**Hand-over note: tracked scissor lift work platform for orchards**

The growers I visited pick, prune and tie nets from ladders. They want a small self-propelled platform that one worker drives along the row, with the crates on board. We expect to sell 200 a year.

**Reach and load**
- 200 kg at a floor height of 2.56 m; lowered, the floor is at 0.9 m or less.
- Standing area at least 1.3 m long and 1.6 m wide at the trees. Up to 100 kg may stand at its outermost edge.
- The long edges need a barrier that takes a 500 N lean. Hand grips take a 500 N pull.
- Up in 15 s or less. It never sinks faster than 0.2 m/s, even with a burst hose.

**Getting about**
- In travelling trim it passes a 1.4 m gap and is at most 2.3 m long.
- One person changes between travelling and working width by hand, with 200 N at most.
- Empty mass up to 700 kg, for the growers' trailers.
- At least 2 km/h on grass, and a loaded climb of 15 % with the floor down. It must hold there when stopped.
- Mean ground pressure below 25 kPa when loaded, because the rows are soft after rain.

**Safety and control**
- It refuses to rise on ground steeper than 5°.
- Driving and lifting are controlled from the platform and from the ground, with an emergency stop at both.
- A person on the ground can lower it without power.

**Conditions**
- Eight-hour days outdoors in rain, dust, mud and cut twigs.
- There is no mains supply in the rows; petrol is at hand.
- Electrics are 12 V, like the growers' other machines.

---

**What the row and the reach demand**

The floor must rise at least 1.66 m from a machine no longer than 2.3 m. Three load cases govern:
- 200 kg at the rear end of the raised deck;
- 100 kg at the outer edge of the widened deck;
- a loaded turn, where one track does all the driving.

**Design decisions**

1. **Two scissor stages.** With arms working from 11° to 58°, one stage would need 1,660 / (sin 58° − sin 11°) = 2,530 mm arms, longer than the machine may be. Two stages of 1,350 mm arms put the floor at 787 mm lowered and 2,562 mm raised.

2. **Engine ahead of the scissor.** The engine hood tops out at 820 mm, above the lowered floor, so it can't go underneath. The tray in front carries a 4.1 kW petrol engine, the oil tank and the battery. Tray (275 mm) and battery lid (430 mm) are the steps to the deck. Eight hours at about 1 kW would take some 230 kg of lead-acid cells, which breaks the mass limit. Lithium cells would be lighter but can't be recharged in the row.

3. **Arms of 70 × 40 mm S355 tube.** A person 900 mm off centre puts twice his weight on the near outer arm, which stands at 300 mm. With half of a second person and a share of the dead weight, that arm's foot takes about 3 kN. At the crossing this gives 3.0 kN × 675 mm × cos 11° = 2.0 kN m. With the pivot hole counted as lost, the 3 mm wall leaves 9.6 cm³, so 207 MPa. The inner arms also take the cylinder and have 4 mm walls. Pivots are 25 mm shafts and pins in lined composite bushes.

4. **Cylinder between the two inner frames.** Pushing the base rollers along their rails would need 610 mm of stroke and about 40 kN at the bottom. With its pins 490 mm apart along the arms and 90 mm across them, the cylinder needs 288 mm, and the deck moves 5.8 to 7.2 times as fast as the rod. The weights moved amount to about 395 kg at deck level: 395 × 9.81 × 7.2 = 27.9 kN, or 90 bar on the 63 mm bore. Relief is at 120 bar.

5. **Hinged sides, not drawers.** Sliding floors would cross the deck's two roller rails. Hinged panels serve as side boards when upright and widen the deck when open. They have no stays: each panel's heels bear on pads 47 mm below its M12 hinge bolts. 100 kg, taken as 1 kN, at 410 mm gives 410 N m / 0.047 m = 8.7 kN there. A flap swings up from each panel as the edge barrier.

6. **A deck that overhangs its rollers.** When raised, the rollers stand 715 mm from the pivots and the deck sides run 722 mm beyond them. 2 kN at that end is 1.44 kN m. One 70 × 30 × 3 mm side tube takes it alone at about 160 MPa, hence S355.

7. **One hydrostatic unit and a steering transaxle.** Two separate units would drift apart with leakage. Here dogs lock both tracks to one gear, so the machine runs straight. To steer, an actuator pulls one dog clutch out and a cone brakes that track. The price is that it turns about one track and can't spin on the spot. The gears give 66/15 × 53/14 = 16.7:1. At 18 N m input the sprockets get 300 N m, or 2.6 kN at 115 mm radius. A 15 % climb takes 1.2 kN, plus about 0.8 kN rolling on grass.

8. **Everything stops when power goes.** The stop buttons are in series with the main relay. Without it the hydrostat's bypass opens, a 23 N m spring brake closes and the cylinder's holding valve shuts. The brake holds 23 × 16.7 / 0.115 = 3.3 kN at the tracks. A pull knob on the right cheek, ahead of track and scissor, lowers the deck.

9. **Leads that fold with the scissor.** Hoses pass a loop near the base pivot. The sleeved harness runs through rings at the lower crossing and the upper beam, and an eye beside the rear stage joint. It ends in the deck's control column, from which a wired pendant hangs.

**Making 200 a year**
- Plates and covers: laser-cut, folded or rolled, then welded and powder coated. Most cut edges are broken by hand, which is slow bench work.
- Arms, scissor beams, deck sides and deck ribs: sawn tube. Arm holes are drilled in a jig and the bosses reamed after welding.
- Gear case: two A356 sand castings from one pattern, with draft, and stock on the machined faces.
- Gears and input shaft: hobbed and case-hardened 16MnCr5. Half shafts, clutch shaft and scissor shafts: 42CrMo4.
- Track rollers, idlers, pulleys and slide rollers: turned C45.
- Bought: engine, hydrostat, pump, valves, cylinder, actuators, rubber tracks, battery, switches.

**Assembly and service**
1. Weld and coat the frames; press in the bushes.
2. Build the transaxle on the bench, lift it in from below and shim it to the cheeks.
3. Fit rollers, idlers, sprockets, tracks and guards.
4. Fit engine, belt, pump, tank, controller and battery.
5. Pin the lower outer frame, roll the inner one into the rails and close them with the rear member.
6. Add cylinder, upper frames, deck with its welded column, sides and controls.
7. Lay hoses and harness, fill, bleed, test; then fit the covers.

For work under the deck, a 16 mm pin goes through each base rail behind the raised roller.

**Check against the brief**
The guardrail called for below before release, and panel heels and hinges sized for it, are not yet in the model.
- Floor heights: met, 2,562 and 787 mm.
- 200 kg, and 100 kg at the edge: to be tested by overload. The outer arms and deck sides calculate well for static load, at 207 and 160 of 355 MPa; the rail flanges under the rollers and the deck ribs beside them have the least in hand. Their stress with the load at a rear corner, and fatigue at the arms' welded bosses, must be worked out before release.
- Standing area: met, 1,476 mm long and 1,802 mm over the open panels. Folded 2 mm covers carry the panels on over each hinge line and leave 16 mm to the deck side for the swing; without them a 69 mm gap could catch a heel. Their edges stand on the panels' foot bars, as 1.5 mm sheet alone would bend under a foot. 1 kN there gives at most 1 kN × 727 mm / 4 = 182 N m, about 182 MPa in the foot bar alone.
- Barrier, 500 N: to be tested. The flap's stop pin is highest, at about 255 MPa. A full-height guardrail is missed: the raised flap stands only about 385 mm above the floor. Before release a 1.1 m guardrail with a gate at the steps, not carried by the flaps, must enclose the widened deck and lift off for travelling. A 500 N lean on it adds 0.5 kN × 1.1 m = 550 N m to the 410 N m at a panel's heels, so heels and hinges must be sized for both. Where its posts stand on deck and panels has to be worked out too.
- Grips, 500 N: to be tested; about 160 MPa in the tube.
- Raising: met on calculation, 288 mm at 30 mm/s = 9.6 s.
- Sinking: met, also with a burst hose. 4 L/min gives 21 mm/s of rod, at most 0.154 m/s of deck.
- Width and length: met, 1,220 and about 2,060 mm.
- Folding force: about 135 N estimated with the guardrail off; this and lifting the rail off are to be tested.
- Mass: about 619 kg by adding up the pieces, above the first estimate of 550 kg. Within the limit, with 81 kg left for the guardrail; to be weighed.
- Speed: met on calculation, 58 rpm × 0.72 m = 2.5 km/h.
- 15 % slope: climbing and holding met on calculation; turning there to be tested. In a turn about the braked track the machine's middle moves half as far as the driven track, so climb and rolling take half their force there. That leaves 2.6 − 2.0 / 2 = 1.6 kN to scrub the tracks round, so the scrub has to be worked out first.
- Ground pressure: met, 819 × 9.81 / (2 × 0.18 × 1.17) = 19 kPa.
- 5° limit: a tilt switch blocks raising. While the deck is up it also stops the drive, or the machine could be driven to where it tips; the controller takes the deck as up unless the lowered switch sees its roller. Both to be tested.
- Stops at both places, lowering without power, 12 V: met, with stop buttons on column, hood and pendant, the pull knob and a 12 V battery.
- Control from both places: met on the platform, and by count on the ground. Four driving and two lifting commands need 4 + 2 = 6 buttons, and the pendant has six beside its stop; the common one with five would be one short. To be tested.
- Eight-hour days, rain and dirt: to be tested.

Weak spots that stay open:
- There is no levelling and no outriggers, and safety against tipping isn't shown. Work it out for the raised deck on 5°, with 100 kg at the edge, a 500 N lean and the guardrail; if it falls short, the tracks must stand wider or outriggers be added.
- With the gear case on the sprocket axis, clearance is 45 mm under the skid plate and 39 mm under its bolt heads. The growers must still tell us how deep their ruts are; deeper ones need a higher gear case.
- The steering brakes' springs have an estimated fatigue safety of only 1.25: resize them for less stress, or prove them in a life test.

design.py (build123d, millimetres) builds the pieces and their assembly, and ends with product, the parts list, where each made piece names the folder of its shop programs. Its other words: bodies: what moves as one, the first standing still; joins: how the copies of a body hold; joints: a tree, each at 0 in the pose drawn; stops: copies that meet at the end of a range; loops: pins that close a linkage; couples: gears, screws, belts and cables; followers: pushed along until they touch; rolls: how it runs on the floor; springs: their two ends; cables: drawn only; order: each copy with the way it comes from, and how far; show: about six seconds of the product at work; along: threaded on before the wire is fixed; carries: the load of its use; yearly: how many are made in a year; spec: the ratings, loads, sizes and flows of such a product; drives: what moves each axis; tools: tool points with their payload. Part 1 of 6:

FILE: design.py
"""Tracked scissor work platform for orchards: petrol engine, hydrostatic drive, two-stage hydraulic lift, 200 kg at 2.56 m."""

from math import acos, asin, atan2, cos, degrees, dist, hypot, pi, radians, sin, tan

from build123d import *


# x runs across, y from the engine end to the rear; y = 0 is the line of the fixed scissor pivots.
SIDES = (-1, 1)
FLANGE, PLATE, WEB, LUG, SHEET, THIN, SKIN, LIGHT = 12, 8, 6, 4, 3, 2, 1.5, 1  # cut edges are broken 0.2 to 0.5 before bending, welding and coating, and drawn square
CLEAR = {3: 3.4, 4: 4.5, 5: 5.5, 6: 6.6, 8: 9, 10: 11, 16: 17.5}
PITCH = {3: 0.5, 4: 0.7, 5: 0.8, 6: 1, 8: 1.25, 10: 1.5, 16: 2}
FINE = {12: 1, 16: 1.5, 20: 1.5, 24: 1.5, 16.7: 1.337}  # sensors, plugs, cartridges, tank ports and G3/8
PANEL_HOLE = 22.3  # IEC 60947 control devices
END_THREAD, M6_THREAD, PIN_HOLE = 22, 15, 6.2  # depths of blind M10 and M6 threads; the hole of an actuator's pin
KEY_PLAY, RING_GRIP = 0.03, 0.02  # keyways in hubs, H9; bores for the bearings' outer rings, N7
SEAT_20, SEAT_25 = 20.012 / 2, 25.012 / 2  # radii of the bearings' seats on their shafts, m5
SLIP_20 = 19.98 / 2  # the gearbox's shafts slide into their inner rings by hand, with retaining compound

# Tracks: 180 x 72 x 42 rubber belts
TRACK_X, TRACK_W, TRACK_PITCH, TRACK_LINKS = 475, 180, 72, 42
CARCASS, TREAD, HORN_H, HORN_GAP, HORN_W = 20, 18, 22, 26, 16  # the stock belt's guide horns
SPROCKET_TEETH, SPROCKET_R, SPROCKET_T, TOOTH_H = 10, 110, 20, 13
IDLER_R, IDLER_RIM, IDLER_HUB, WHEEL_BORE, WHEEL_COLLAR, IDLER_SLEEVE = 98, 22, (70, 40), 41, 25, (25, 2)  # its rim runs between the horns
ROLLER_R, ROLLER_W, ROLLER_CORE, ROLLER_GROOVE = 60, 100, 56, (68, 60)  # the rollers straddle the horns
AXLE_Y, AXLE_Z = -70, SPROCKET_R + CARCASS + TREAD
IDLER_Y, IDLER_Z, ROLLER_Z = 1100, IDLER_R + CARCASS + TREAD, ROLLER_R + CARCASS + TREAD
ROLLER_YS, TIE_YS, TIE_LOW, SPRING_TIE_Y = (180, 430, 690), (90, 325, 560), 104, 766
BEAM_GAP, BEAM_LOW, BEAM_TOP, BEAM_FRONT, BEAM_REAR = 104, 76, 176, 55, 1150  # the plates stand outside the horns, 38 over the belt
BEAM_IN, BEAM_OUT = TRACK_X - BEAM_GAP / 2 - PLATE, TRACK_X + BEAM_GAP / 2 + PLATE
GUIDE_Y, GUIDE_Z, GUIDE_L, GUIDE_H, GUIDE_BOLTS = 480, 207, 140, 30, 60
RECOIL, TAKE_UP, DRAW_BACK = 12, 25, 45  # the idler's travel under a blow, for wear, and for fitting the belt
RECOIL_D, RECOIL_WIRE, RECOIL_L, RECOIL_FREE, RECOIL_COILS, RECOIL_WASHER = 60, 12, 136, 155, 6.5, 5  # the spring is caged at 5.5 kN
IDLER_HOLES, IDLER_HOLE_D, IDLER_HOLE_AT = 6, 44, 62
YOKE_GAP, YOKE_LEG, YOKE_H, YOKE_L, BRIDGE_T, TENSION_ROD = 91, 6, 50, 118, 15, 270
GUARD_TUBE, GUARD_X, GUARD_LOW, GUARD_TOP, GUARD_R = (40, 30, 2), 590, 95, 280, 100
GUARD_FRONT, GUARD_REAR, GUARD_POST_YS, GUARD_STUB_YS, GUARD_BOLT_ZS = -180, 1215, (220, 915), (365, 880), (87, 147)

# Chassis
CHEEK_X, CHEEK_REAR = 372, 1000
MEMBER, MEMBER_YS, MEMBER_Z = (60, 60, 3), (100, 330, 880), 115
RAIL, RAIL_FRONT, RAIL_REAR = (70, 40, 5), 80, 1440
CHOCK_D, CHOCK_X, CHOCK_YS = 16, 350, (758, 1400)  # a pin in each base rail: behind the raised roller for service, or parked
TAB_W, TAB_H = 30, 25
POST_D, POST_H, BUFFER_D = 35, 37, 50
TRAY_Z, TRAY_HALF, TRAY_FRONT, TRAY_REAR, TRAY_R, TRAY_LIP, TRAY_SIDE = 275, 380, -560, -55, 130, 50, -400
TYPE_PLATE, TYPE_PLATE_Z = (228, 38), 251
STAND, STAND_AT = (40, 40, 5), ((-80, -508), (87, -508), (87, -320), (-353, -360), (-353, -85))
BED_Z, BED_LEFT, BED_RIGHT, BED_FRONT, BED_REAR, BED_R, RIM_H = 435, -500, 107, -535, -50, 100, 32
FASCIA_Y, FASCIA_X, FASCIA_RIGHT, FASCIA_R, FASCIA_BOLT_ZS = -528, -373, -36, 120, (290, 381)
SKID_HALF, SKID_Z, SKID_FRONT, SKID_KNEE, SKID_BOLT_X, SKID_BOLT_Z = 160, 48, -293, -125, 109, 165

# Transaxle, along its line of shafts
GEAR_SLOPE, SHIFT, BACKLASH = 46, 0.25, 0.1
FIRST_M, FIRST_TEETH, FINAL_M, FINAL_TEETH = 2, (15, 66), 3, (14, 53)
CLUTCH_AT = FINAL_M * sum(FINAL_TEETH) / 2
INPUT_AT = CLUTCH_AT + FIRST_M * sum(FIRST_TEETH) / 2
# Steering: each pinion has three dogs toward the centre gear and a brake cone on its other end. The cone bites at 4 mm of shift and the dogs part at 4.9,
# so a track is always driven or braked; the last 3 mm raise the braking from 15 to 36 N m at the pinion.
ROD_OFF, SHIFT_ROD, ROD_END, FORK_T, DOG_TRAVEL = 56, 18, 12, 10, 8
DOGS, DOG_ANGLE, DOG_H, DOG_DS = 3, 34, 5, (24, 35.6)
CONE_FROM, CONE_L, CONE_D, CONE_ANGLE, CONE_BITE, CONE_GROOVE, CONE_FLANGE = 60, 12, 66, 8, 4, 36, (46, 2.5)
RING_FROM, RING_T, RING_D, RING_FLATS, RING_BOLTS, RING_POCKET = 65, 12, 110, 78, (80, 44), (16, 8)
BRAKE_SPRING, BRAKE_WIRE, BRAKE_FREE, BRAKE_COILS = 15, 2.8, 27.2, 4.5  # shot-peened; each works from 92 to 398 N
DOWEL_D, DOWEL_SLIP, DOWEL_SLOT = 6, 6.03, 7  # ISO 2338 pins, pressed into the right half; the left takes one in a slip hole, the other in a slot that points at it
CASE_ROOM, CASE_WALL, CASE_FLOOR, CASE_FACE, CASE_DRAFT, EAR_T, EAR_R = (88, 62), 8, 95, 115, 1.5, 14, 11
AXLE_BOSS, ROD_BOSS, AXLE_PCD, UNIT_PCD, PILOT_D, PILOT_L = 88, CONE_FROM + DOG_TRAVEL, 84, 112, 59, 4
CENTRE_HALF, FINAL_FROM, FINAL_TO, FINAL_HUB, NECK_TO = 10, 21, 45, 83, 70
INPUT_HALF, INPUT_FACE, INPUT_KEY_AT, UNIT_BORE, CLUTCH_BORE, NECK_D = 150, 12, 135, 19, 22, 30
AXLE_D, AXLE_MIDDLE, AXLE_TUBE, AXLE_END, SHAFT_END, AXLE_BOLTS, AXLE_SHIM = 25, 32, (60, 5), 432, 503, (88, 60), 2
SHIFT_PIN_X, ACTUATOR_CLOSED, ACTUATOR_SET = 180, 130, 147
CLUTCH_SPRING, CLUTCH_WIRE, CLUTCH_FREE, CLUTCH_COILS = 27, 2, 45, 3
BEARINGS = {"6004": (20, 42, 12, 27), "6204": (20, 47, 14, 28.6), "6205": (25, 52, 15, 33.6)}  # sealed (2RS) in wheels, jockey and axle tubes

# Engine, belt and hydraulics
ENGINE_X, ENGINE_Y, CRANK_H, CRANK_D, CRANK_L = -265, -330, 106, 20, 53
CRANK_Z = BED_Z + CRANK_H
ENGINE_FEET = [(x, y) for x in (-37, -113) for y in (-66, 96)]
HYDROSTAT_IN, HYDROSTAT_END, TRUNNION_X, LEVER_L, LEVER_Y, LEVER_SWING = (-245, 335), -215, -165, 45, -316, 15
BELT_X, PULLEY_DS, PULLEY_W, PULLEY_HUB, BELT_TOP, BELT_H, BELT_ABOVE, BELT_ANGLE = -252, (80, 125), 20, 12, 12.7, 10, 2.8, 38  # section XPA, grooves to ISO 4183
JOCKEY_AT, JOCKEY_SLIDE = (-375, 380), 25  # under the bed, inside the slack strand; it sets the belt's path from 807 to 864
PULLEY_GUARD_XS, PULLEY_GUARD_YS, PULLEY_GUARD_LOW = (-280, -220), (-330, -168), 262
PUMP_X, PUMP_PILOT, PUMP_BOLTS = -170, 50.8, 82.6  # SAE AA flange
TANK, TANK_X, TANK_FRONT, TANK_L, TANK_FOOT_YS, TANK_BOLT_X, PORT_D, PORT_BOSS, PORT_H = (160, 160, 3), 15, -500, 230, (-400, -285), -80, 24, 40, 12
TANK_Z = BED_Z + PLATE + TANK[1] / 2
MANIFOLD, MANIFOLD_AT, MANIFOLD_BOLTS = (120, 60, 65), (15, -445), ((-52, -22), (52, 22))
HOSE_SLOT, HOSE_SLOT_SIZE, LEAD_HOLE, LEAD_RINGS = (-117, -471), (64, 26), (-300, -478), ((-312, -182), (-312, -320))
RELEASE_AT = (-350, 240)  # the knob for lowering by hand, on the right cheek, ahead of track, scissor and deck

# Covers
HOOD_TUBE, HOOD_LEFT, HOOD_RIGHT, HOOD_LEG_X = (16, 2), -462, -230, -365
HOOD_FRONT, HOOD_REAR, HOOD_TOP, HOOD_LOW, HOOD_R, HOOD_FOOT, HOOD_STOP_AT = -489, -80, 810, 636, 40, 20, (-272, -390)
HOUSING_LEFT, HOUSING_STEP_X, HOUSING_RIDGE_X, HOUSING_REAR = -214, -144, -16, -255
HOUSING_STEP_Z, HOUSING_TOP, HOUSING_EAVE, HOUSING_TAB_XS, STEP_BOLT_AT = 610, 717, 606, (-158, -124), (-399, 633)
BOX_LEFT, BOX_RIGHT, BOX_FRONT, BOX_H, BOX_POST, BATTERY = 172, 375, -290, 151, 15, (166, 175, 125)
BOARD, BOARD_HOLES, BOARD_STANDOFF, GROMMET_D = (180, 120, 1.6), (170, 110), 10, 40
BOX_SEAL, SEAL_GAP, LID_EAVES, DRAIN_D, DRAINS = (6, 3), 2, (4, 10), 8, ((195, -75), (352, -75))

# Scissor
ARM_L, ARM_ANGLE, LOW_ANGLE, PIVOT_Z, ARM_END = 1350, 58, 11, 195, 30
SPAN, RISE = ARM_L * cos(radians(ARM_ANGLE)), ARM_L * sin(radians(ARM_ANGLE))
INNER_ARM, OUTER_ARM, INNER_X, OUTER_X = (40, 70, 4), (40, 70, 3), 240, 300
PIVOT_US = (0, ARM_L / 2, ARM_L)
BOSS_D, BOSS_L, SHAFT_D, BUSH_D, BUSH_FLANGE, SIDE_PLAY = 45, 56.5, 25, 28, 1.5, 0.5
SHAFT_GROUND = 24.95  # f7 once it is plated, for the composite bushes
BOSS_HALF = BOSS_L / 2 + BUSH_FLANGE
FORK_HALF = BOSS_HALF + SIDE_PLAY
SHAFT_HALF, CROSS_TUBE = OUTER_X + FORK_HALF, (32, 3)
SLIDE_D, SLIDE_W, SLIDE_SHAFT_HALF = 59.2, 30, 365
INNER_GAP = INNER_X - INNER_ARM[0] / 2
LOWER_BEAM, LOWER_BEAM_US, UPPER_BEAM, UPPER_BEAM_U, HEEL_BEAM, TIE_U = (70, 70, 4), (450, 805), (50, 50, 4), 478, (60, 60, 5), 250
FOOT_PIN, HEAD_PIN, RAM_PIN, BRACKET_HALF = (605, 0), (115, 90), 30, 42  # along and above the inner arms
LOWER_DEPTH, UPPER_DEPTH = 72, 148
RAM_BORE, RAM_ROD, RAM_TUBE, RAM_CLOSED, RAM_STROKE, RAM_EYE_W, RAM_PORTS = 63, 40, 75, 552, 300, 35, (115, 456)
PROP, PROP_US, HARNESS_U, HARNESS_X = (25, 25, 2), (725, 1290), 920, 100

# Deck, measured from its pivot
DECK_Z = PIVOT_Z + 2 * RISE
DECK_HALF, DECK_FRONT, DECK_REAR, DECK_LOW, DECK_TOP = 455, -42, 1440, 5, 75
DECK_SIDE, DECK_RIB, DECK_RIB_YS, DECK_RAIL_FRONT = (30, 70, 3), (40, 25, 2), [70 + 269.4 * k for k in range(6)], 585
DECK_MID = (DECK_FRONT + DECK_REAR) / 2
HOLE_D, HOLE_PITCH = 10, 74
HINGE, FLAP_HINGE, LATCH_AT, CATCH_AT, CATCH, LATCH_SWING = (491, 40), (462, 483), (503, 137), (442, 122), (10, 13), 35
HINGE_HOLE, HINGE_WASHER, DOUBLER_TOP, HEEL_W, HEEL_PAD = 12.2, 2.5, 68, 14, (34, 20)  # the open panel bears on pads, 47 below its M12 hinge bolts
FLAP_STOP, FLAP_LOCK, PLUNGER_PIN, PLUNGER_TRAVEL, PLUNGER_BOSS = (-42, 10), (-62, 11), 10, 8, (25, 21)  # from the flap's hinge: stop pin in front, index plunger at the rear
LATCH_HALF, LATCH_SHIM, LATCH_EYE, LATCH_EYE_D, ANCHOR_Z, ANCHOR = 13, 1.5, (-24, -8), 3, 66, (5, 12)
LATCH_SPRING, LATCH_WIRE, LATCH_SPRING_L, LATCH_FREE, LATCH_COILS = 10, 1.2, 54, 41, 21  # it shuts the jaw with 7 N
RIB_IN, RIB_FOOT, RIB_HEAD, RIB_TOP, RIB_TAB, WASHER_T = 465, 545, 512, 504, 404, 2
BAR, FOOT_BAR, PANEL_BARS, PANEL_ZS = (25, 25, 1.5), (527.5, 20.5), ((477.5, 85), (477.5, 247.5), (477.5, 452.5)), (73, 450)
FLAP_GAP, FLAP_LOW = 5, 90
FLAP_X = RIB_IN - SKIN - FLAP_GAP - LIGHT
PANEL_L = DECK_REAR - DECK_FRONT - 2 * LUG
FLAP_L, FOOT_BAR_L = PANEL_L - 2 * (WASHER_T + PLATE), (PANEL_L - LUG) / 2 - 2 * LUG
GAP_END, GAP_LOW = HINGE_WASHER + PLATE + 2, 20  # the gap covers end 2 short of the hinge lugs; when open, their edge lies 16 from the deck side
GAP_COVER_L = FOOT_BAR_L - 2 * GAP_END
COLUMN_LEFT, COLUMN_RIGHT, COLUMN_FRONT, COLUMN_LOW, COLUMN_TOP = -5, 128, -200, 105, 570
COLUMN_X, COLUMN_BACK, COLUMN_TAB_ZS = (COLUMN_LEFT + COLUMN_RIGHT) / 2, DECK_FRONT - SHEET, (130, 520)
SWITCH_LEFT, SWITCH_FRONT, SWITCH_LOW, DUCT_FRONT, DUCT_LOW, STRIP_X, STRIP_ZS = -110, -185, 275, -125, 95, -24, (320, 525)
COVER_BOLT_Y, COVER_BOLT_ZS, BEAM_BOLTS = COLUMN_BACK - TAB_H / 2, (171, 292), ((-70, 18), (140, 18))
HANDLE_HALF, HANDLE_DEEP, HANDLE_H, HANDLE_RAKE, HANDLE_Y, HANDLE_R = 100, 160, 175, 45, -55, 40
STICK_Y, STICK_H, STICK_SWING, KEY_AT, STOP_AT, SELECTOR_AT = -170, 265, 15, (-160, 476), (-58, -75), (COLUMN_X, 450)
MAST, MAST_X, MAST_H, LAMP_Z, LAMP_OFF = (18, 3), -148, 890, 745, 35
MAST_AT, ROOT_Z = (MAST_X, DECK_FRONT + SHEET + MAST[0] / 2), DECK_LOW + 4  # column and mast reach down the front beam
PENDANT_AT, PENDANT_SLOPE, PENDANT_L = (1012, -365, 748), 22, 214


# ---------------------------------------------------------------- sketches and stock

BASE = (Align.CENTER, Align.CENTER, Align.MIN)


def polar(r, angle, about=(0, 0)):
    return about[0] + r * cos(radians(angle)), about[1] + r * sin(radians(angle))


def outline(*corners, ease=fillet):
    """A flat shape through corners (x, y), or (x, y, radius)."""
    with BuildSketch() as shape:
        with BuildLine():
            Polyline(*[corner[:2] for corner in corners], close=True)
        make_face()
        for x, y, *size in corners:
            if size:
                ease(shape.vertices().sort_by_distance((x, y, 0))[0], size[0])
    return shape.sketch


def half_section(*corners):
    """Half the section of a round piece about z, through corners (r, z), or (r, z, chamfer)."""
    return Plane.XZ * outline(*corners, ease=chamfer)


def strip(t, *points):
    """The section of a bent sheet that lies to the left of a line through points (x, y), or (x, y, inside radius)."""
    lefts = [Vector(a[1] - b[1], b[0] - a[0]).normalized() for a, b in zip(points, points[1:])]
    near, far = [], []
    for (x, y, *size), p, q in zip(points, lefts[:1] + lefts, lefts + lefts[-1:]):
        step, turn, r = (p + q) * (t / (1 + p.dot(q))), p.cross(q).Z, size[0] if size else t
        near.append((x, y, r + t * (turn > 0)) if abs(turn) > 1e-6 else (x, y))
        far.append((x + step.X, y + step.Y, r + t * (turn < 0)) if abs(turn) > 1e-6 else (x + step.X, y + step.Y))
    return outline(*near, *far[::-1])


def wrap(*wheels):
    """The shape inside a band that runs anticlockwise round wheels (x, y, r); a negative r presses on it from outside."""
    normals = [degrees(atan2(b[1] - a[1], b[0] - a[0]) - acos((a[2] - b[2]) / dist(a[:2], b[:2]))) for a, b in zip(wheels, wheels[1:] + wheels[:1])]
    with BuildSketch() as shape:
        with BuildLine():
            for wheel, onward, come, go in zip(wheels, wheels[1:] + wheels[:1], normals[-1:] + normals, normals):
                turn = (go - come) % 360 - 360 * (wheel[2] < 0)
                ThreePointArc(*[polar(wheel[2], come + turn * k / 2, wheel) for k in range(3)])
                Line(polar(wheel[2], go, wheel), polar(onward[2], go, onward))
        make_face()
    return shape.sketch


def gear_outline(module, teeth, shift):
    """Involute teeth of 20 degrees, the first on +x."""
    pitch = module * teeth / 2
    base, tip, root = pitch * cos(radians(20)), pitch + module * (1 + shift), pitch - module * (1.25 - shift)
    involute = lambda r: tan(acos(min(base / r, 1))) - acos(min(base / r, 1))
    half = lambda r: degrees((module * (pi / 2 + 2 * shift * tan(radians(20))) - BACKLASH) / (2 * pitch) + involute(pitch) - involute(r))
    low = max(root + 0.35 * module, base + 0.02 * module)
    knee, foot = (half(low) + degrees(flare * module / root) for flare in (0.11, 0.24))
    flanks = [ThreePointArc(*[polar(r, s * half(r)) for r in (low, (low + tip) / 2, tip)]) + ThreePointArc(polar(low, s * half(low)), polar(root + 0.12 * module, s * knee), polar(root, s * foot)) for s in SIDES]
    lands = [ThreePointArc(*[polar(tip, s * half(tip)) for s in (-1, 0, 1)]), ThreePointArc(*[polar(root, a) for a in (foot, 180 / teeth, 360 / teeth - foot)])]
    tooth = [edge for curve in flanks + lands for edge in curve.edges()]
    return Face(Wire([edge.rotate(Axis.Z, 360 * k / teeth) for k in range(teeth) for edge in tooth]))


def oblong(x0, y0, x1, y1, r=None):
    return outline(*[(x, y, r) if r else (x, y) for x, y in ((x0, y0), (x1, y0), (x1, y1), (x0, y1))])


def slots(length, width, places, angle=0):
    with BuildSketch() as cuts:
        with Locations(*places):
            SlotOverall(length, width, rotation=angle)
    return cuts.sketch


def staggered(columns, rows, dx, dy, about=(0, 0)):
    """Rows of places about a point; every second row has one fewer."""
    return [(about[0] + dx * (i - (columns - 1 - j % 2) / 2), about[1] + dy * (j - (rows - 1) / 2)) for j in range(rows) for i in range(columns - j % 2)]


def plate(t, shape, holes=None, cuts=()):
    """A flat piece: its outline, round holes {diameter: places} and other openings."""
    with BuildPart() as flat:
        with BuildSketch():
            add(shape)
            for d, places in (holes or {}).items():
                with Locations(*places):
                    Circle(d / 2, mode=Mode.SUBTRACT)
            for cut in cuts:
                add(cut, mode=Mode.SUBTRACT)
        extrude(amount=t)
    return flat.part


def box_section(size):
    w, h, wall = size
    with BuildSketch() as section:
        RectangleRounded(w, h, 1.5 * wall)
        RectangleRounded(w - 2 * wall, h - 2 * wall, 0.5 * wall, mode=Mode.SUBTRACT)
    return section.sketch


def box_tube(size, length, holes=(), through=True):
    """Rectangular tube along z, with cross holes (d, z) along x through both walls or the +x wall."""
    with BuildPart() as tube:
        extrude(box_section(size), amount=length)
        for d, z in holes:
            with BuildSketch(Plane.YZ):
                with Locations((0, z)):
                    Circle(d / 2)
            extrude(amount=size[0], both=through, mode=Mode.SUBTRACT)
    return tube.part


def ring(outside, inside, length):
    with BuildPart() as tube:
        with BuildSketch():
            Circle(outside / 2)
            if inside:
                Circle(inside / 2, mode=Mode.SUBTRACT)
        extrude(amount=length)
    return tube.part


def round_tube(size, length):
    return ring(size[0], size[0] - 2 * size[1], length)


def bent(section, points, radius, across=None):
    """A section swept along straights through points, with one centre-line radius at the corners."""
    way = Vector(points[1]) - Vector(points[0])
    with BuildPart() as piece:
        with BuildLine() as path:
            FilletPolyline(*points, radius=radius)
        sweep(Plane(origin=points[0], x_dir=across, z_dir=way) * section, path=path.wire())
    return piece.part


def bent_tube(size, points, radius):
    with BuildSketch() as section:
        Circle(size[0] / 2)
        if size[1]:
            Circle(size[0] / 2 - size[1], mode=Mode.SUBTRACT)
    return bent(section.sketch, points, radius)


def turned(*corners):
    with BuildPart() as piece:
        revolve(half_section(*corners), Axis.Z)
    return piece.part


def drilling(d, depth):
    """The room of a blind hole that goes down from z = 0, with the drill's point."""
    return turned((0, 0), (d / 2, 0), (d / 2, -depth), (0, -depth - 0.3 * d))


def tapping(size, depth, pitch=None):
    """The room of a blind tapped hole that goes down from z = 0: thread, then two pitches of core hole."""
    pitch = pitch or PITCH[size]
    core = round(size - pitch + 0.01, 1) if size < 14 else round(2 * (size - pitch)) / 2
    return turned((0, 0), (size / 2, 0), (size / 2, -depth), (core / 2, -depth), (core / 2, -depth - 2 * pitch), (0, -depth - 2 * pitch - 0.3 * core))


def aim(point, way, x_way=None):
    """A place whose z points that way."""
    return Plane(origin=point, x_dir=x_way, z_dir=way).location


def key_seat(width, length, floor, z):
    """The room of a closed keyway on the +x side of a shaft along z."""
    with BuildPart() as seat:
        with BuildSketch(Plane.YZ.offset(floor)):
            with Locations((0, z)):
                SlotOverall(length, width, rotation=90)
        extrude(amount=width)
    return seat.part


def hub_keyway(width, reach):
    return oblong(0, -(width + KEY_PLAY) / 2, reach, (width + KEY_PLAY) / 2)


# ---------------------------------------------------------------- chassis

def make_cheek():
    slot = AXLE_TUBE[0] / 2 + 0.5
    low, top = MEMBER_Z - MEMBER[1] / 2 - 10, TRAY_Z - SHEET
    shape = outline((TRAY_SIDE, top), (TRAY_SIDE, TRAY_Z - TRAY_LIP), (-140, low + 15, 30), (AXLE_Y - slot, low + 15), (AXLE_Y - slot, AXLE_Z), (AXLE_Y + slot, AXLE_Z), (AXLE_Y + slot, low),
                    (CHEEK_REAR - 70, low, 20), (CHEEK_REAR, PIVOT_Z - 25), (CHEEK_REAR, PIVOT_Z + 25), (10, PIVOT_Z + 25, 20), (TRAY_REAR, top))
    windows = [oblong(y - MEMBER[0] / 2 - 0.2, MEMBER_Z - MEMBER[1] / 2 - 0.2, y + MEMBER[0] / 2 + 0.2, MEMBER_Z + MEMBER[1] / 2 + 0.2, 4.5) for y in MEMBER_YS]
    return plate(WEB, shape, {2 * slot: [(AXLE_Y, AXLE_Z)], CLEAR[10]: [(AXLE_Y + y, AXLE_Z + z) for y, z in axle_bolts()], 12.3: [RELEASE_AT]}, windows)


def axle_bolts():
    return [(s * AXLE_BOLTS[0] / 2, t * AXLE_BOLTS[1] / 2) for s in SIDES for t in SIDES]


def make_cross_member():
    return box_tube(MEMBER, 2 * BEAM_IN)


def channel(length, tapped=()):
    """The roller channel along z, its back on y = 0, with M12 x 1 holes through one flange."""
    h, w, wall = RAIL
    with BuildPart() as rail:
        extrude(outline((-h / 2, 0), (h / 2, 0), (h / 2, w), (h / 2 - wall, w), (h / 2 - wall, wall), (wall - h / 2, wall), (wall - h / 2, w), (-h / 2, w)), amount=length)
        for z in tapped:
            with Locations(aim((wall - h / 2, w / 2, z), (-1, 0, 0))):
                Cylinder(6, wall, align=BASE, mode=Mode.SUBTRACT)
    return rail.part


CHOCK_HOLE = CHOCK_D + 0.5


def chock_holes():
    return [(0, CHEEK_X - CHOCK_X, y - RAIL_FRONT) for y in CHOCK_YS]


def chock_rail(tapped=()):
    with BuildPart() as rail:
        add(channel(RAIL_REAR - RAIL_FRONT, tapped))
        with Locations(*[aim(point, (1, 0, 0)) for point in chock_holes()]):
            Cylinder(CHOCK_HOLE / 2, RAIL[0], mode=Mode.SUBTRACT)
    return rail.part


def height_switch_ys():
    return SPAN, ARM_L * cos(radians(LOW_ANGLE))


def make_base_rail():
    return chock_rail()


def make_switch_rail():
    return chock_rail([y - RAIL_FRONT for y in height_switch_ys()])


def make_tapped_tab():
    return plate(PLATE, oblong(-TAB_H / 2, -TAB_W / 2, TAB_H / 2, TAB_W / 2), {8: [(0, 0)]})


def rear_bolts():
    return [(s * (CHEEK_X + TAB_H / 2), PIVOT_Z + t * (TAB_W / 2 + 2)) for s in SIDES for t in SIDES]


def make_rear_member():
    return plate(PLATE, oblong(-CHEEK_X - TAB_H, PIVOT_Z - RAIL[0] / 2, CHEEK_X + TAB_H, PIVOT_Z + RAIL[0] / 2, 5), {CLEAR[8]: rear_bolts()})


def make_pivot_lug():
    face = MEMBER_YS[0] - MEMBER[0] / 2
    shape = outline((face, MEMBER_Z - 24), (face, PIVOT_Z - 20), (20, PIVOT_Z + 28, 25), (-28, PIVOT_Z + 28, 27), (-28, PIVOT_Z - 20, 25), (face - 25, MEMBER_Z - 24))
    return plate(PLATE, shape, {SHAFT_D + 0.25: [(0, PIVOT_Z)]})


def make_post():
    with BuildPart() as post:
        revolve(half_section((0, 0), (POST_D / 2, 0, 0.5), (POST_D / 2, POST_H, 1), (0, POST_H)), Axis.Z)
        with Locations((0, 0, POST_H)):
            add(tapping(10, END_THREAD), mode=Mode.SUBTRACT)
    return post.part


def tread_marks(columns, rows, about):
    """The herringbone of tread plate, cut through"""
    places = [((i + j) % 2, (about[0] + 30 * (i - (columns - 1) / 2), about[1] + 30 * (j - (rows - 1) / 2))) for i in range(columns) for j in range(rows)]
    return [slots(24, 4, [place for kind, place in places if kind == k], 45 + 90 * k) for k in (0, 1)]


TILT_AT = (140, -330)


def make_tray():
    half, front = TRAY_HALF - SHEET, TRAY_FRONT + SHEET
    shape = outline((-half, front, TRAY_R - SHEET), (half, front, TRAY_R - SHEET), (half, TRAY_REAR), (BOX_LEFT - 3, TRAY_REAR), (BOX_LEFT - 3, SKID_FRONT + 10, 8), (-135, SKID_FRONT + 10, 8),
                    (-135, -335, 8), (-325, -335, 8), (-325, TRAY_REAR), (-half, TRAY_REAR))
    bolts = [(MANIFOLD_AT[0] + x, MANIFOLD_AT[1] + y) for x, y in MANIFOLD_BOLTS]
    return plate(SHEET, shape, {CLEAR[6]: bolts, 12: [TILT_AT], DRAIN_D: DRAINS}, [*tread_marks(6, 4, (255, -360)), *tread_marks(6, 4, (225, -480))])


def make_tray_lip():
    with BuildPart() as lip:
        extrude(strip(SHEET, (-TRAY_HALF, TRAY_SIDE), (-TRAY_HALF, TRAY_FRONT, TRAY_R - SHEET), (TRAY_HALF, TRAY_FRONT, TRAY_R - SHEET), (TRAY_HALF, TRAY_SIDE)), amount=TRAY_LIP)
    return lip.part


def make_type_plate():
    return plate(LIGHT, RectangleRounded(*TYPE_PLATE, 2))


STAND_H = BED_Z - PLATE - TRAY_Z


def make_stand():
    return box_tube(STAND, STAND_H, [(5, z - TRAY_Z) for z in FASCIA_BOLT_ZS], through=False)


def hood_feet():
    """Where the hood's tubes stand, and the way each foot points."""
    return (HOOD_RIGHT, HOOD_FRONT, -1), (HOOD_LEG_X, HOOD_FRONT, -1), (HOOD_RIGHT, HOOD_REAR, 1), (HOOD_LEFT, HOOD_REAR, 1)


def bed_threads():
    return [*[(ENGINE_X + x, ENGINE_Y + y) for x, y in ENGINE_FEET], *[(x, y + s * HOOD_FOOT) for x, y, s in hood_feet()], *[(TANK_BOLT_X, y) for y in TANK_FOOT_YS]]


def make_engine_bed():
    step = HOUSING_LEFT - 4
    shape = outline((BED_LEFT, BED_FRONT, BED_R), (step, BED_FRONT), (step, FASCIA_Y), (BED_RIGHT, FASCIA_Y), (BED_RIGHT, HOUSING_REAR), (HOUSING_LEFT + 6, HOUSING_REAR, 8), (HOUSING_LEFT + 6, BED_REAR, 8), (BED_LEFT, BED_REAR))
    return plate(PLATE, shape, {8: bed_threads(), GROMMET_D: [LEAD_HOLE]}, [oblong(BELT_X - 12, -435, BELT_X + 12, -205, 6), slots(*HOSE_SLOT_SIZE, [HOSE_SLOT])])


def make_bed_rim():
    with BuildPart() as rim:
        extrude(strip(SHEET, (BED_LEFT - SHEET, BED_REAR), (BED_LEFT - SHEET, BED_FRONT - SHEET, BED_R), (-250, BED_FRONT - SHEET)), amount=RIM_H + PLATE)
    return rim.part


def pump_bolts():
    return [polar(s * PUMP_BOLTS / 2, 45) for s in SIDES]


def make_pump_bracket():
    return plate(PLATE, outline((-50, -CRANK_H), (50, -CRANK_H), (50, 46, 15), (-50, 46, 15)), {PUMP_PILOT + 0.2: [(0, 0)], 8: [(-y, x) for x, y in pump_bolts()]})


def make_jockey_bracket():
    high, half = BED_Z - PLATE - JOCKEY_AT[1], JOCKEY_SLIDE + 18
    return plate(PLATE, outline((-half, -17, 8), (half, -17, 8), (half, high), (-half, high)), cuts=[slots(2 * JOCKEY_SLIDE + CLEAR[10], CLEAR[10], [(0, 0)])])


def actuator_lug(reach):
    return plate(PLATE, outline((-9, -9, 8), (13, -9), (reach, -18), (reach, 18), (13, 9), (-9, 9, 8)), {PIN_HOLE: [(0, 0)]})


def make_clutch_lug():
    return actuator_lug(CHEEK_X - SHIFT_PIN_X - ACTUATOR_SET)


def make_speed_lug():
    high = BED_Z - PLATE - HYDROSTAT_IN[1] - LEVER_L
    return plate(PLATE, outline((-9, -9, 8), (30, -9, 8), (40, high), (14, high), (14, 9, 3), (-9, 9, 8)), {PIN_HOLE: [(0, 0)]})


def make_skid_strap():
    return plate(PLATE, oblong(-18, -16, 18, TRAY_Z - SHEET - SKID_BOLT_Z), {8: [(0, 0)]})


SKID_BREAK = SKID_BOLT_Z - 22


def make_skid_plate():
    rear = MEMBER_YS[0] + 22
    with BuildPart() as skid:
        extrude(strip(SHEET, (rear, SKID_Z), (SKID_KNEE, SKID_Z), (SKID_FRONT, SKID_BREAK), (SKID_FRONT, SKID_BOLT_Z + 18)), amount=SKID_HALF, both=True)
        for s in SIDES:
            with Locations(aim((SKID_FRONT, SKID_BOLT_Z, s * SKID_BOLT_X), (1, 0, 0))):
                Cylinder(CLEAR[8] / 2, 10, mode=Mode.SUBTRACT)
            with Locations(aim((MEMBER_YS[0], SKID_Z, s * SKID_BOLT_X), (0, 1, 0))):
                Cylinder(CLEAR[10] / 2, 10, mode=Mode.SUBTRACT)
    return skid.part


def make_skid_wing():
    top = AXLE_Z - 52
    nose = SKID_KNEE + (SKID_FRONT - SKID_KNEE) * (top - SKID_Z) / (SKID_BREAK - SKID_Z)
    return plate(SHEET, outline((nose, top), (SKID_KNEE, SKID_Z, SHEET), (55, SKID_Z), (55, top, 10)))


# ---------------------------------------------------------------- undercarriage

def track_plate(holes):
    hump, nose = GUIDE_L / 2 - 15, 24
    shape = outline((BEAM_FRONT, BEAM_LOW, 15), (BEAM_REAR - 150, BEAM_LOW, 20), (BEAM_REAR, IDLER_Z - nose, 15), (BEAM_REAR, IDLER_Z + nose, 15), (BEAM_REAR - 70, BEAM_TOP, 20), (GUIDE_Y + hump + 30, BEAM_TOP),
                    (GUIDE_Y + hump, GUIDE_Z), (GUIDE_Y - hump, GUIDE_Z), (GUIDE_Y - hump - 30, BEAM_TOP), (BEAM_FRONT, BEAM_TOP, 15))
    windows = [oblong(y, IDLER_Z - 28, y + 48, IDLER_Z + 24, 8) for y in (SPRING_TIE_Y - 54, IDLER_Y - 184)]  # spanner room at the tension nuts
    return plate(PLATE, shape, holes, [slots(20.2 + DRAW_BACK + TAKE_UP, 20.2, [(IDLER_Y + (TAKE_UP - DRAW_BACK) / 2, IDLER_Z)]), *windows])


def roller_bolts():
    return [(y, ROLLER_Z) for y in ROLLER_YS]


def guard_bolts():
    return [(y, z) for y in GUARD_STUB_YS for z in GUARD_BOLT_ZS]


def make_inner_track_plate():
    return track_plate({CLEAR[10]: roller_bolts()})


def make_outer_track_plate():
    return track_plate({CLEAR[10]: roller_bolts(), 8: guard_bolts()})


def make_beam_tie():
    return plate(LUG, oblong(-BEAM_GAP / 2, TIE_LOW, BEAM_GAP / 2, BEAM_TOP - 6))


def make_spring_tie():
    return plate(FLANGE, oblong(-BEAM_GAP / 2, TIE_LOW, BEAM_GAP / 2, BEAM_TOP - 6), {CLEAR[16]: [(0, IDLER_Z)]})


def make_spring_guide():
    return round_tube(CROSS_TUBE, RECOIL_L - RECOIL)  # stops the recoil before the spring is solid


def make_guide_seat():
    return plate(PLATE, oblong(-BEAM_GAP / 2 - 4, -50, BEAM_GAP / 2 + 4, 50), {8: [(0, s * GUIDE_BOLTS / 2) for s in SIDES]})


GUIDE_BEVEL, GUIDE_BORE, GUIDE_SINK = 30, 15, 18


def make_track_guide():
    ramp = GUIDE_H / 2 * tan(radians(GUIDE_BEVEL))
    with BuildPart() as guide:
        extrude(Plane.XZ * outline((-GUIDE_H / 2, -ramp), (GUIDE_H / 2, ramp), (GUIDE_H / 2, GUIDE_L - ramp), (-GUIDE_H / 2, GUIDE_L + ramp)), amount=IDLER_RIM / 2, both=True)
        with Locations(*[aim((GUIDE_H / 2, 0, GUIDE_L / 2 + s * GUIDE_BOLTS / 2), (1, 0, 0)) for s in SIDES]):
            CounterBoreHole(CLEAR[8] / 2, GUIDE_BORE / 2, GUIDE_SINK)
    return guide.part


def track_wheel(wide, rim):
    """A wheel on two 6204 bearings, one from each side; rim(s) gives the corners on side s, from the hub's face to the middle."""
    _, seat, deep, _ = BEARINGS["6204"]
    half = wide / 2
    side = lambda s: [(WHEEL_BORE / 2, s * (half - deep)), ((seat - RING_GRIP) / 2, s * (half - deep)), ((seat - RING_GRIP) / 2, s * half, 0.5), *rim(s)]
    return turned(*side(-1), *side(1)[::-1])


def make_track_roller():
    return track_wheel(ROLLER_W, lambda s: [(ROLLER_R, s * ROLLER_W / 2, 2), (ROLLER_R, s * ROLLER_GROOVE[0] / 2), (ROLLER_CORE / 2, s * ROLLER_GROOVE[1] / 2)])


def idler_blank():
    hub, wide = IDLER_HUB
    return track_wheel(wide, lambda s: [(hub / 2, s * wide / 2, 1), (hub / 2, s * IDLER_RIM / 2), (IDLER_R, s * IDLER_RIM / 2, 3)])


def idler_holes():
    return [polar(IDLER_HOLE_AT, 360 * k / IDLER_HOLES) for k in range(IDLER_HOLES)]


def make_idler():
    with BuildPart() as idler:
        add(idler_blank())
        with Locations(*idler_holes()):
            Cylinder(IDLER_HOLE_D / 2, IDLER_RIM, mode=Mode.SUBTRACT)
    return idler.part


ROLLER_LAND, IDLER_LAND = (wide / 2 - BEARINGS["6204"][2] for wide in (ROLLER_W, IDLER_HUB[1]))
IDLER_SPACER_L = (YOKE_GAP - IDLER_HUB[1]) / 2 - 0.2


def make_roller_axle():
    half, seat = BEAM_GAP / 2, SEAT_20
    return turned((5.5, -half), (seat, -half, 0.8), (seat, -ROLLER_LAND), (WHEEL_COLLAR / 2, -ROLLER_LAND), (WHEEL_COLLAR / 2, ROLLER_LAND), (seat, ROLLER_LAND), (seat, half, 0.8), (5.5, half))


def make_idler_sleeve():
    return round_tube(IDLER_SLEEVE, 2 * IDLER_LAND)


def make_idler_spacer():
    return round_tube(IDLER_SLEEVE, IDLER_SPACER_L)


CIRCLIPS = {20: (19, 1.2), 25: (23.9, 1.2), 30: (28.6, 1.5)}  # DIN 471: groove, thickness


PIN_HEAD = 5


def headed_pin(d, grip):
    """A pin that hangs from its head at z = 0, f7, with a circlip groove beyond its grip."""
    groove, t = CIRCLIPS[d]
    r, start, head = d / 2 - 0.015, -grip, d / 2 + 4
    return turned((0, PIN_HEAD), (head, PIN_HEAD, 1), (head, 0), (r, 0), (r, start), (groove / 2, start), (groove / 2, start - t - 0.1), (r, start - t - 0.1), (r, start - 5, 1), (0, start - 5))


IDLER_GRIP, PIVOT_GRIP, RAM_GRIP = BEAM_GAP + 2 * PLATE + 0.5, 2 * (FORK_HALF + PLATE) + 0.5, 2 * (BRACKET_HALF + PLATE) + 0.5


def make_idler_pin():
    return headed_pin(20, IDLER_GRIP)


def make_yoke_leg():
    return plate(YOKE_LEG, outline((-YOKE_L - 5, -YOKE_H / 2), (24, -YOKE_H / 2, 20), (24, YOKE_H / 2, 20), (-YOKE_L - 5, YOKE_H / 2)), {20.2: [(0, 0)]})


def make_yoke_bridge():
    return plate(BRIDGE_T, oblong(-YOKE_GAP / 2, 4 - YOKE_H / 2, YOKE_GAP / 2, YOKE_H / 2 - 4), {16: [(0, 0)]})


def make_recoil_spring():
    return round_tube((RECOIL_D, RECOIL_WIRE), RECOIL_L)


HUB_D = 55


def make_sprocket():
    root, tip = SPROCKET_R, SPROCKET_R + TOOTH_H
    with BuildPart() as sprocket:
        with BuildSketch():
            Circle(root)
            with PolarLocations(0, SPROCKET_TEETH):
                add(outline((root - 4, -14), (tip, -6, 3), (tip, 6, 3), (root - 4, 14)))
            with PolarLocations(66, SPROCKET_TEETH // 2):
                Circle(22, mode=Mode.SUBTRACT)
            Circle(HUB_D / 2 + 0.1, mode=Mode.SUBTRACT)
        extrude(amount=SPROCKET_T)
    return sprocket.part


# In a turn one half shaft carries all the torque, 300 N m: two opposite keys in each hub keep their flanks at 110 MPa.
HUB_END, SPROCKET_KEY_L, AXLE_KEY = SHAFT_END + 1, 63, (8, 7, 56, 4, 3.3)  # key DIN 6885: width, height, length, depth in shaft and hub
KEYWAYS = AXLE_D + 2 * AXLE_KEY[4], AXLE_KEY[0] + KEY_PLAY


def axle_keyways():
    return oblong(-KEYWAYS[0] / 2, -KEYWAYS[1] / 2, KEYWAYS[0] / 2, KEYWAYS[1] / 2)


def make_sprocket_hub():
    seat = TRACK_X - SPROCKET_T / 2
    with BuildPart() as hub:
        revolve(half_section((AXLE_D / 2, AXLE_END, 0.5), (16.5, AXLE_END), (16.5, AXLE_END + 4), (32, AXLE_END + 4, 2), (32, seat), (HUB_D / 2, seat), (HUB_D / 2, HUB_END, 1), (AXLE_D / 2, HUB_END, 0.5)), Axis.Z)
        extrude(axle_keyways(), amount=HUB_END, mode=Mode.SUBTRACT)
    return hub.part


def guard_path():
    top = GUARD_TOP - GUARD_TUBE[1] / 2
    return (0, GUARD_FRONT, GUARD_LOW), (0, GUARD_FRONT, top), (0, GUARD_REAR, top), (0, GUARD_REAR, GUARD_LOW)


GUARD_RAIL_L, GUARD_POST_L, GUARD_STUB_L = GUARD_REAR - GUARD_FRONT - GUARD_TUBE[1], GUARD_TOP - GUARD_LOW - 2 * GUARD_TUBE[1], GUARD_X - GUARD_TUBE[0] / 2 - BEAM_OUT - PLATE
GUARD_RAIL_Z = GUARD_LOW + GUARD_TUBE[1] / 2


def make_guard_hoop():
    return bent(box_section(GUARD_TUBE), guard_path(), GUARD_R, (1, 0, 0))


def make_guard_rail():
    return box_tube(GUARD_TUBE, GUARD_RAIL_L)


def make_guard_post():
    return box_tube(GUARD_TUBE, GUARD_POST_L)


def make_guard_stub():
    return box_tube(GUARD_TUBE, GUARD_STUB_L)


def make_guard_flange():
    return plate(PLATE, oblong(-28, BEAM_LOW, 28, GUARD_BOLT_ZS[1] + 13, 6), {CLEAR[8]: [(0, z) for z in GUARD_BOLT_ZS]})


# ---------------------------------------------------------------- transaxle, all of it

def case_shape(grow):
    return wrap((0, 0, CASE_ROOM[0] + grow), (INPUT_AT, 0, CASE_ROOM[1] + grow))


def case_ears():
    """The places of the six bolts and of the two dowels."""
    big, small = (r + CASE_WALL + 8 for r in CASE_ROOM)
    return [*[polar(big, a) for a in (-80, 80, 180)], *[polar(small, a, (INPUT_AT, 0)) for a in (-75, 0, 75)]], [(CLUTCH_AT + 10, s * 88) for s in SIDES]


def axle_studs():
    return [polar(AXLE_PCD / 2, 45 + 90 * k) for k in range(4)]


def unit_studs():
    return [polar(UNIT_PCD / 2, s * a) for s in SIDES for a in (80, 140)]


def brake_studs():
    return [polar(UNIT_PCD / 2, 120 * k) for k in range(3)]


def ring_studs():
    return [(s * RING_BOLTS[0] / 2, t * RING_BOLTS[1] / 2) for s in SIDES for t in SIDES]


CASE_LEAN = tan(radians(CASE_DRAFT))


def drafted(shape, z0, z1):
    """A loft of shape(grow) that narrows by the draft from z0 to z1."""
    return loft([Plane.XY.offset(z0) * shape(0), Plane.XY.offset(z1) * shape(-abs(z1 - z0) * CASE_LEAN)], ruled=True, mode=Mode.PRIVATE)


def case_room(stock=0):
    """The hollow of a half, with the bosses of the axle bearing and of the shift rod standing in it."""
    with BuildPart() as room:
        add(drafted(lambda g: case_shape(g + stock * CASE_LEAN), -stock, CASE_FLOOR))
        with Locations((0, 0, AXLE_BOSS)):
            Cone(48, 49, 20, align=BASE, mode=Mode.SUBTRACT)
        for s in SIDES:
            extrude(Plane.XY.offset(ROD_BOSS) * slots(70, 30, [(CLUTCH_AT, s * (ROD_OFF + 20))], 90), amount=30, taper=-3, mode=Mode.SUBTRACT)
        fillet(room.edges().group_by(Axis.Z)[-1], 3)
    return room.part


def case_body(stock=0):
    """The outside of a half: one casting serves both. Stock lies on the joint and on the outer face."""
    with BuildPart() as body:
        add(drafted(lambda g: case_shape(CASE_WALL + g + stock * CASE_LEAN), -stock, CASE_FACE + stock))
        for x, y in sum(case_ears(), []):
            inward = degrees(atan2(-y, min(max(x, 0), INPUT_AT) - x))
            ear = slots(2 * (EAR_R + stock * CASE_LEAN) + 12, 2 * (EAR_R + stock * CASE_LEAN), [polar(6, inward, (x, y))], inward)
            extrude(Plane.XY.offset(-stock) * ear, amount=EAR_T + stock, taper=CASE_DRAFT)
    return body.part


def case_bores(side):
    """The bores of a half as (x, y, d, from, to)."""
    seat, deep = BEARINGS["6004"][1] - RING_GRIP, BEARINGS["6004"][2]
    rod = CLUTCH_AT, side * ROD_OFF
    return [(0, 0, BEARINGS["6205"][1] - RING_GRIP, AXLE_BOSS, AXLE_BOSS + BEARINGS["6205"][2]), (0, 0, 47, AXLE_BOSS, CASE_FACE), (0, 0, PILOT_D, CASE_FACE - PILOT_L, CASE_FACE),
            (CLUTCH_AT, 0, seat, CASE_FLOOR, CASE_FLOOR + deep), (CLUTCH_AT, 0, 32, CASE_FLOOR, CASE_FLOOR + deep + 1.5), (INPUT_AT, 0, seat, CASE_FLOOR, CASE_FLOOR + deep), (INPUT_AT, 0, 35, CASE_FLOOR, CASE_FACE),
            (*rod, SHIFT_ROD + 0.03, ROD_BOSS, CASE_FACE), (*rod, SHIFT_ROD + 10, CASE_FACE - 7.5, CASE_FACE)]


AXLE_THREAD, UNIT_THREAD, RING_THREAD, PLUG_Z = 15, 13, 13, 50


def plug_places():
    """The filler on top and the drain at the rear of the right half: point on the wall, and the way out."""
    less = CASE_WALL - PLUG_Z * CASE_LEAN
    return [((*polar(r + less, a, about), PLUG_Z), (*polar(1, a), 0)) for r, a, about in ((CASE_ROOM[1], GEAR_SLOPE - 90, (INPUT_AT, 0)), (CASE_ROOM[0], 170, (0, 0)))]


def case_half(side):
    bolts, dowels = case_ears()
    with BuildPart() as case:
        add(case_body())
        add(case_room(), mode=Mode.SUBTRACT)
        for x, y, d, z0, z1 in case_bores(side):
            with Locations((x, y, z0)):
                Cylinder(d / 2, z1 - z0, align=BASE, mode=Mode.SUBTRACT)
        with Locations(*[(x, y, CASE_FACE) for x, y in axle_studs()]):
            add(tapping(8, AXLE_THREAD), mode=Mode.SUBTRACT)
        with Locations(*[(INPUT_AT + x, y, CASE_FACE) for x, y in (brake_studs() if side > 0 else unit_studs())]):
            add(tapping(6 if side > 0 else 8, UNIT_THREAD), mode=Mode.SUBTRACT)
        with Locations(*[aim((CLUTCH_AT + x, y, CASE_FLOOR), (0, 0, -1)) for x, y in ring_studs()]):
            add(tapping(6, RING_THREAD), mode=Mode.SUBTRACT)
        with Locations(*bolts):
            Cylinder((CLEAR[8] if side > 0 else 8) / 2, EAR_T, align=BASE, mode=Mode.SUBTRACT)
        if side > 0:
            with Locations(*dowels):
                Cylinder(DOWEL_D / 2, EAR_T, align=BASE, mode=Mode.SUBTRACT)
            with Locations(*[aim(*place) for place in plug_places()]):
                Cylinder(8, 24, mode=Mode.SUBTRACT)  # M16 x 1.5
        else:
            with Locations(dowels[0]):
                Cylinder(DOWEL_SLIP / 2, EAR_T, align=BASE, mode=Mode.SUBTRACT)
            extrude(slots(DOWEL_SLOT, DOWEL_SLIP, dowels[1:], 90), amount=EAR_T, mode=Mode.SUBTRACT)
    return case.part


def make_left_case():
    return case_half(-1)


def make_right_case():
    return case_half(1)


def tip_radius(module, teeth, shift):
    return module * (teeth / 2 + 1 + shift)


UNIT_KEY = (6, 6, 20, 3.5, 2.8)


def input_blank():
    step = lambda s: [(tip_radius(FIRST_M, FIRST_TEETH[0], SHIFT), s * INPUT_FACE), (12, s * INPUT_FACE), (12, s * CASE_FLOOR), (SLIP_20, s * CASE_FLOOR), (SLIP_20, s * (CASE_FACE + 3)), (UNIT_BORE / 2, s * (CASE_FACE + 5)),
                      (UNIT_BORE / 2, s * INPUT_HALF, 1), (0, s * INPUT_HALF)]
    return turned(*step(-1)[::-1], *step(1))


def toothed(blank, module, teeth, shift, z0, z1):
    """The blank with its tooth gaps cut between z0 and z1."""
    gaps = Face(Wire.make_circle(tip_radius(module, teeth, shift) + 1), [gear_outline(module, teeth, shift).outer_wire()])
    with BuildPart() as wheel:
        add(blank)
        extrude(Plane.XY.offset(z0) * gaps, amount=z1 - z0, dir=(0, 0, 1), mode=Mode.SUBTRACT)
    return wheel.part


def make_input_shaft():
    with BuildPart() as shaft:
        add(toothed(input_blank(), FIRST_M, FIRST_TEETH[0], SHIFT, -INPUT_FACE, INPUT_FACE))
        for s in SIDES:
            add(key_seat(UNIT_KEY[0], UNIT_KEY[2], UNIT_BORE / 2 - UNIT_KEY[3], s * INPUT_KEY_AT), mode=Mode.SUBTRACT)
    return shaft.part


CLUTCH_SEAT, CLUTCH_LAND, NECK_SEAT = CLUTCH_BORE + 0.04, CLUTCH_BORE - 0.06, NECK_D + 0.04
DOG_TIP, DOG_GAP = CENTRE_HALF + DOG_H, 360 / DOGS - DOG_ANGLE

PINION_FROM, PINION_TO = DOG_TIP + 0.1, FINAL_TO + 1


def make_clutch_shaft():
    end, seat, land, collar = CASE_FLOOR + BEARINGS["6004"][2], CLUTCH_SEAT / 2, CLUTCH_LAND / 2, DOG_DS[0] / 2 - 0.25
    journal = lambda s: [(land, s * CASE_FLOOR, 0.5), (SLIP_20, s * CASE_FLOOR), (SLIP_20, s * end, 0.8), (0, s * end)]
    shoulder = (seat, CENTRE_HALF), (collar, CENTRE_HALF), (collar, DOG_TIP - 1), (land, DOG_TIP - 1)  # the centre gear is pressed up to it
    return turned(*journal(-1)[::-1], (land, -CENTRE_HALF), (seat, 1 - CENTRE_HALF), *shoulder, *journal(1))


def dog_gaps(first):
    """The room between the dogs, whose flanks are radial; the first gap lies at that angle."""
    with BuildSketch() as gaps:
        with PolarLocations(0, DOGS, first):
            add(outline((0, 0), polar(DOG_DS[1], -DOG_GAP / 2), polar(DOG_DS[1], DOG_GAP / 2)) - Circle(DOG_DS[0] / 4, mode=Mode.PRIVATE))
    return gaps.sketch


def centre_blank():
    r, (inside, outside) = tip_radius(FIRST_M, FIRST_TEETH[1], -SHIFT), (d / 2 for d in DOG_DS)
    face = lambda s: [(CLUTCH_BORE / 2, s * CENTRE_HALF, 0.4), (inside, s * CENTRE_HALF), (inside, s * DOG_TIP), (outside, s * DOG_TIP), (outside, s * CENTRE_HALF), (r, s * CENTRE_HALF)]
    return turned(*face(-1), *face(1)[::-1])


def make_centre_gear():
    with BuildPart() as gear:
        add(toothed(centre_blank(), FIRST_M, FIRST_TEETH[1], -SHIFT, -CENTRE_HALF, CENTRE_HALF))
        for z in (CENTRE_HALF, -DOG_TIP):
            extrude(Plane.XY.offset(z) * dog_gaps(180 / DOGS), amount=DOG_H, dir=(0, 0, 1), mode=Mode.SUBTRACT)
    return gear.part


def pinion_blank():
    r, (inside, outside), tip = tip_radius(FINAL_M, FINAL_TEETH[0], SHIFT), (d / 2 for d in DOG_DS), PINION_FROM - DOG_H
    relief = CLUTCH_BORE / 2 + 0.2  # under the cone, whose press would close the running bore
    return turned((inside, tip), (outside, tip), (outside, PINION_FROM), (r, PINION_FROM), (r, PINION_TO), (NECK_SEAT / 2, PINION_TO), (NECK_SEAT / 2, NECK_TO, 0.6), (relief, NECK_TO),
                  (relief, PINION_TO), (CLUTCH_BORE / 2, PINION_TO - 1), (CLUTCH_BORE / 2, PINION_FROM, 0.6), (inside, PINION_FROM))


def make_clutch_pinion():
    with BuildPart() as pinion:
        add(toothed(pinion_blank(), FINAL_M, FINAL_TEETH[0], SHIFT, PINION_FROM, PINION_TO))
        extrude(Plane.XY.offset(PINION_FROM - DOG_H) * dog_gaps(0), amount=DOG_H, dir=(0, 0, 1), mode=Mode.SUBTRACT)
    return pinion.part


def cone_radius(z):
    return CONE_D / 2 - (z - CONE_FROM) * tan(radians(CONE_ANGLE))


def make_brake_cone():
    """It is pressed on the pinion's neck, and the fork runs in its groove."""
    flange, groove, tip = CONE_FLANGE[0] / 2, PINION_TO + CONE_FLANGE[1], CONE_FROM + CONE_L
    return turned((NECK_D / 2, PINION_TO, 0.6), (flange, PINION_TO), (flange, groove), (CONE_GROOVE / 2, groove), (CONE_GROOVE / 2, CONE_FROM), (CONE_D / 2, CONE_FROM), (cone_radius(tip), tip), (NECK_D / 2, tip))


def ring_blank():
    back = RING_FROM + RING_T
    return turned((cone_radius(RING_FROM - CONE_BITE), RING_FROM), (RING_D / 2, RING_FROM), (RING_D / 2, back), (cone_radius(back - CONE_BITE), back))


def make_brake_ring():
    """It slides on four shoulder screws, and gives way to the cone against their springs."""
    with BuildPart() as cup:
        add(ring_blank())
        Box(2 * RING_D, RING_FLATS, CASE_FLOOR, align=BASE, mode=Mode.INTERSECT)
        with Locations(*[(x, y, RING_FROM + RING_T) for x, y in ring_studs()]):
            CounterBoreHole(RING_HOLE / 2, RING_POCKET[0] / 2, RING_POCKET[1])
    return cup.part


RING_HOLE, BRAKE_SPRING_Z = 8.2, RING_FROM + RING_T - RING_POCKET[1]


def make_brake_spring():
    return round_tube((BRAKE_SPRING, BRAKE_WIRE), CASE_FLOOR - BRAKE_SPRING_Z)


def final_blank():
    r = tip_radius(FINAL_M, FINAL_TEETH[1], -SHIFT)
    return turned((AXLE_D / 2, FINAL_FROM, 0.6), (r, FINAL_FROM), (r, FINAL_TO), (24, FINAL_TO), (24, FINAL_HUB, 1), (AXLE_D / 2, FINAL_HUB))


def make_final_gear():
    with BuildPart() as gear:
        add(toothed(final_blank(), FINAL_M, FINAL_TEETH[1], -SHIFT, FINAL_FROM, FINAL_TO))
        extrude(axle_keyways(), amount=FINAL_HUB, mode=Mode.SUBTRACT)
    return gear.part


def make_gear_spacer():
    return round_tube(CROSS_TUBE, AXLE_BOSS - FINAL_HUB)


SHAFT_START = FINAL_FROM + 1
AXLE_KEY_ZS, AXLE_KEY_LS = (SHAFT_START + 3 + AXLE_KEY[2] / 2, SHAFT_END - 3 - SPROCKET_KEY_L / 2), (AXLE_KEY[2], SPROCKET_KEY_L)


def half_shaft_blank():
    inner, outer = AXLE_BOSS + BEARINGS["6205"][2], AXLE_END - BEARINGS["6205"][2]
    seat, hub = SEAT_25, AXLE_D / 2 - 0.01
    return turned((0, SHAFT_START), (hub, SHAFT_START, 1), (hub, AXLE_BOSS - 1), (seat, AXLE_BOSS), (seat, inner), (15, inner, 0.5), (15, CASE_FACE + 5), (AXLE_MIDDLE / 2, CASE_FACE + 6), (AXLE_MIDDLE / 2, outer, 0.5),
                  (seat, outer), (seat, AXLE_END), (hub, AXLE_END + 1), (hub, SHAFT_END, 1), (0, SHAFT_END))


def make_half_shaft():
    with BuildPart() as shaft:
        add(half_shaft_blank())
        for z, length in zip(AXLE_KEY_ZS, AXLE_KEY_LS):
            with PolarLocations(0, 2):
                add(key_seat(AXLE_KEY[0], length, AXLE_D / 2 - AXLE_KEY[3], z), mode=Mode.SUBTRACT)
        with Locations(aim((0, 0, SHAFT_START), (0, 0, -1)), (0, 0, SHAFT_END)):
            add(tapping(10, END_THREAD), mode=Mode.SUBTRACT)
    return shaft.part


def make_axle_tube():
    r, bore, (_, seat, deep, _) = AXLE_TUBE[0] / 2, AXLE_TUBE[0] / 2 - AXLE_TUBE[1], BEARINGS["6205"]
    start, pilot = CASE_FACE - PILOT_L + 0.5, PILOT_D / 2 - 0.03
    return turned((bore, start), (pilot, start, 0.5), (pilot, CASE_FACE), (r, CASE_FACE), (r, AXLE_END), ((seat - RING_GRIP) / 2, AXLE_END, 0.5), ((seat - RING_GRIP) / 2, AXLE_END - deep), (bore, AXLE_END - deep))


def case_flange(t):
    return plate(t, oblong(-42, -42, 42, 42, 12), {AXLE_TUBE[0] + 0.3: [(0, 0)], CLEAR[8]: axle_studs()})


def make_case_flange():
    return case_flange(PLATE)


def make_axle_flange():
    return plate(FLANGE, oblong(-58, -44, 58, 44, 12), {AXLE_TUBE[0] + 0.3: [(0, 0)], 10: axle_bolts()})
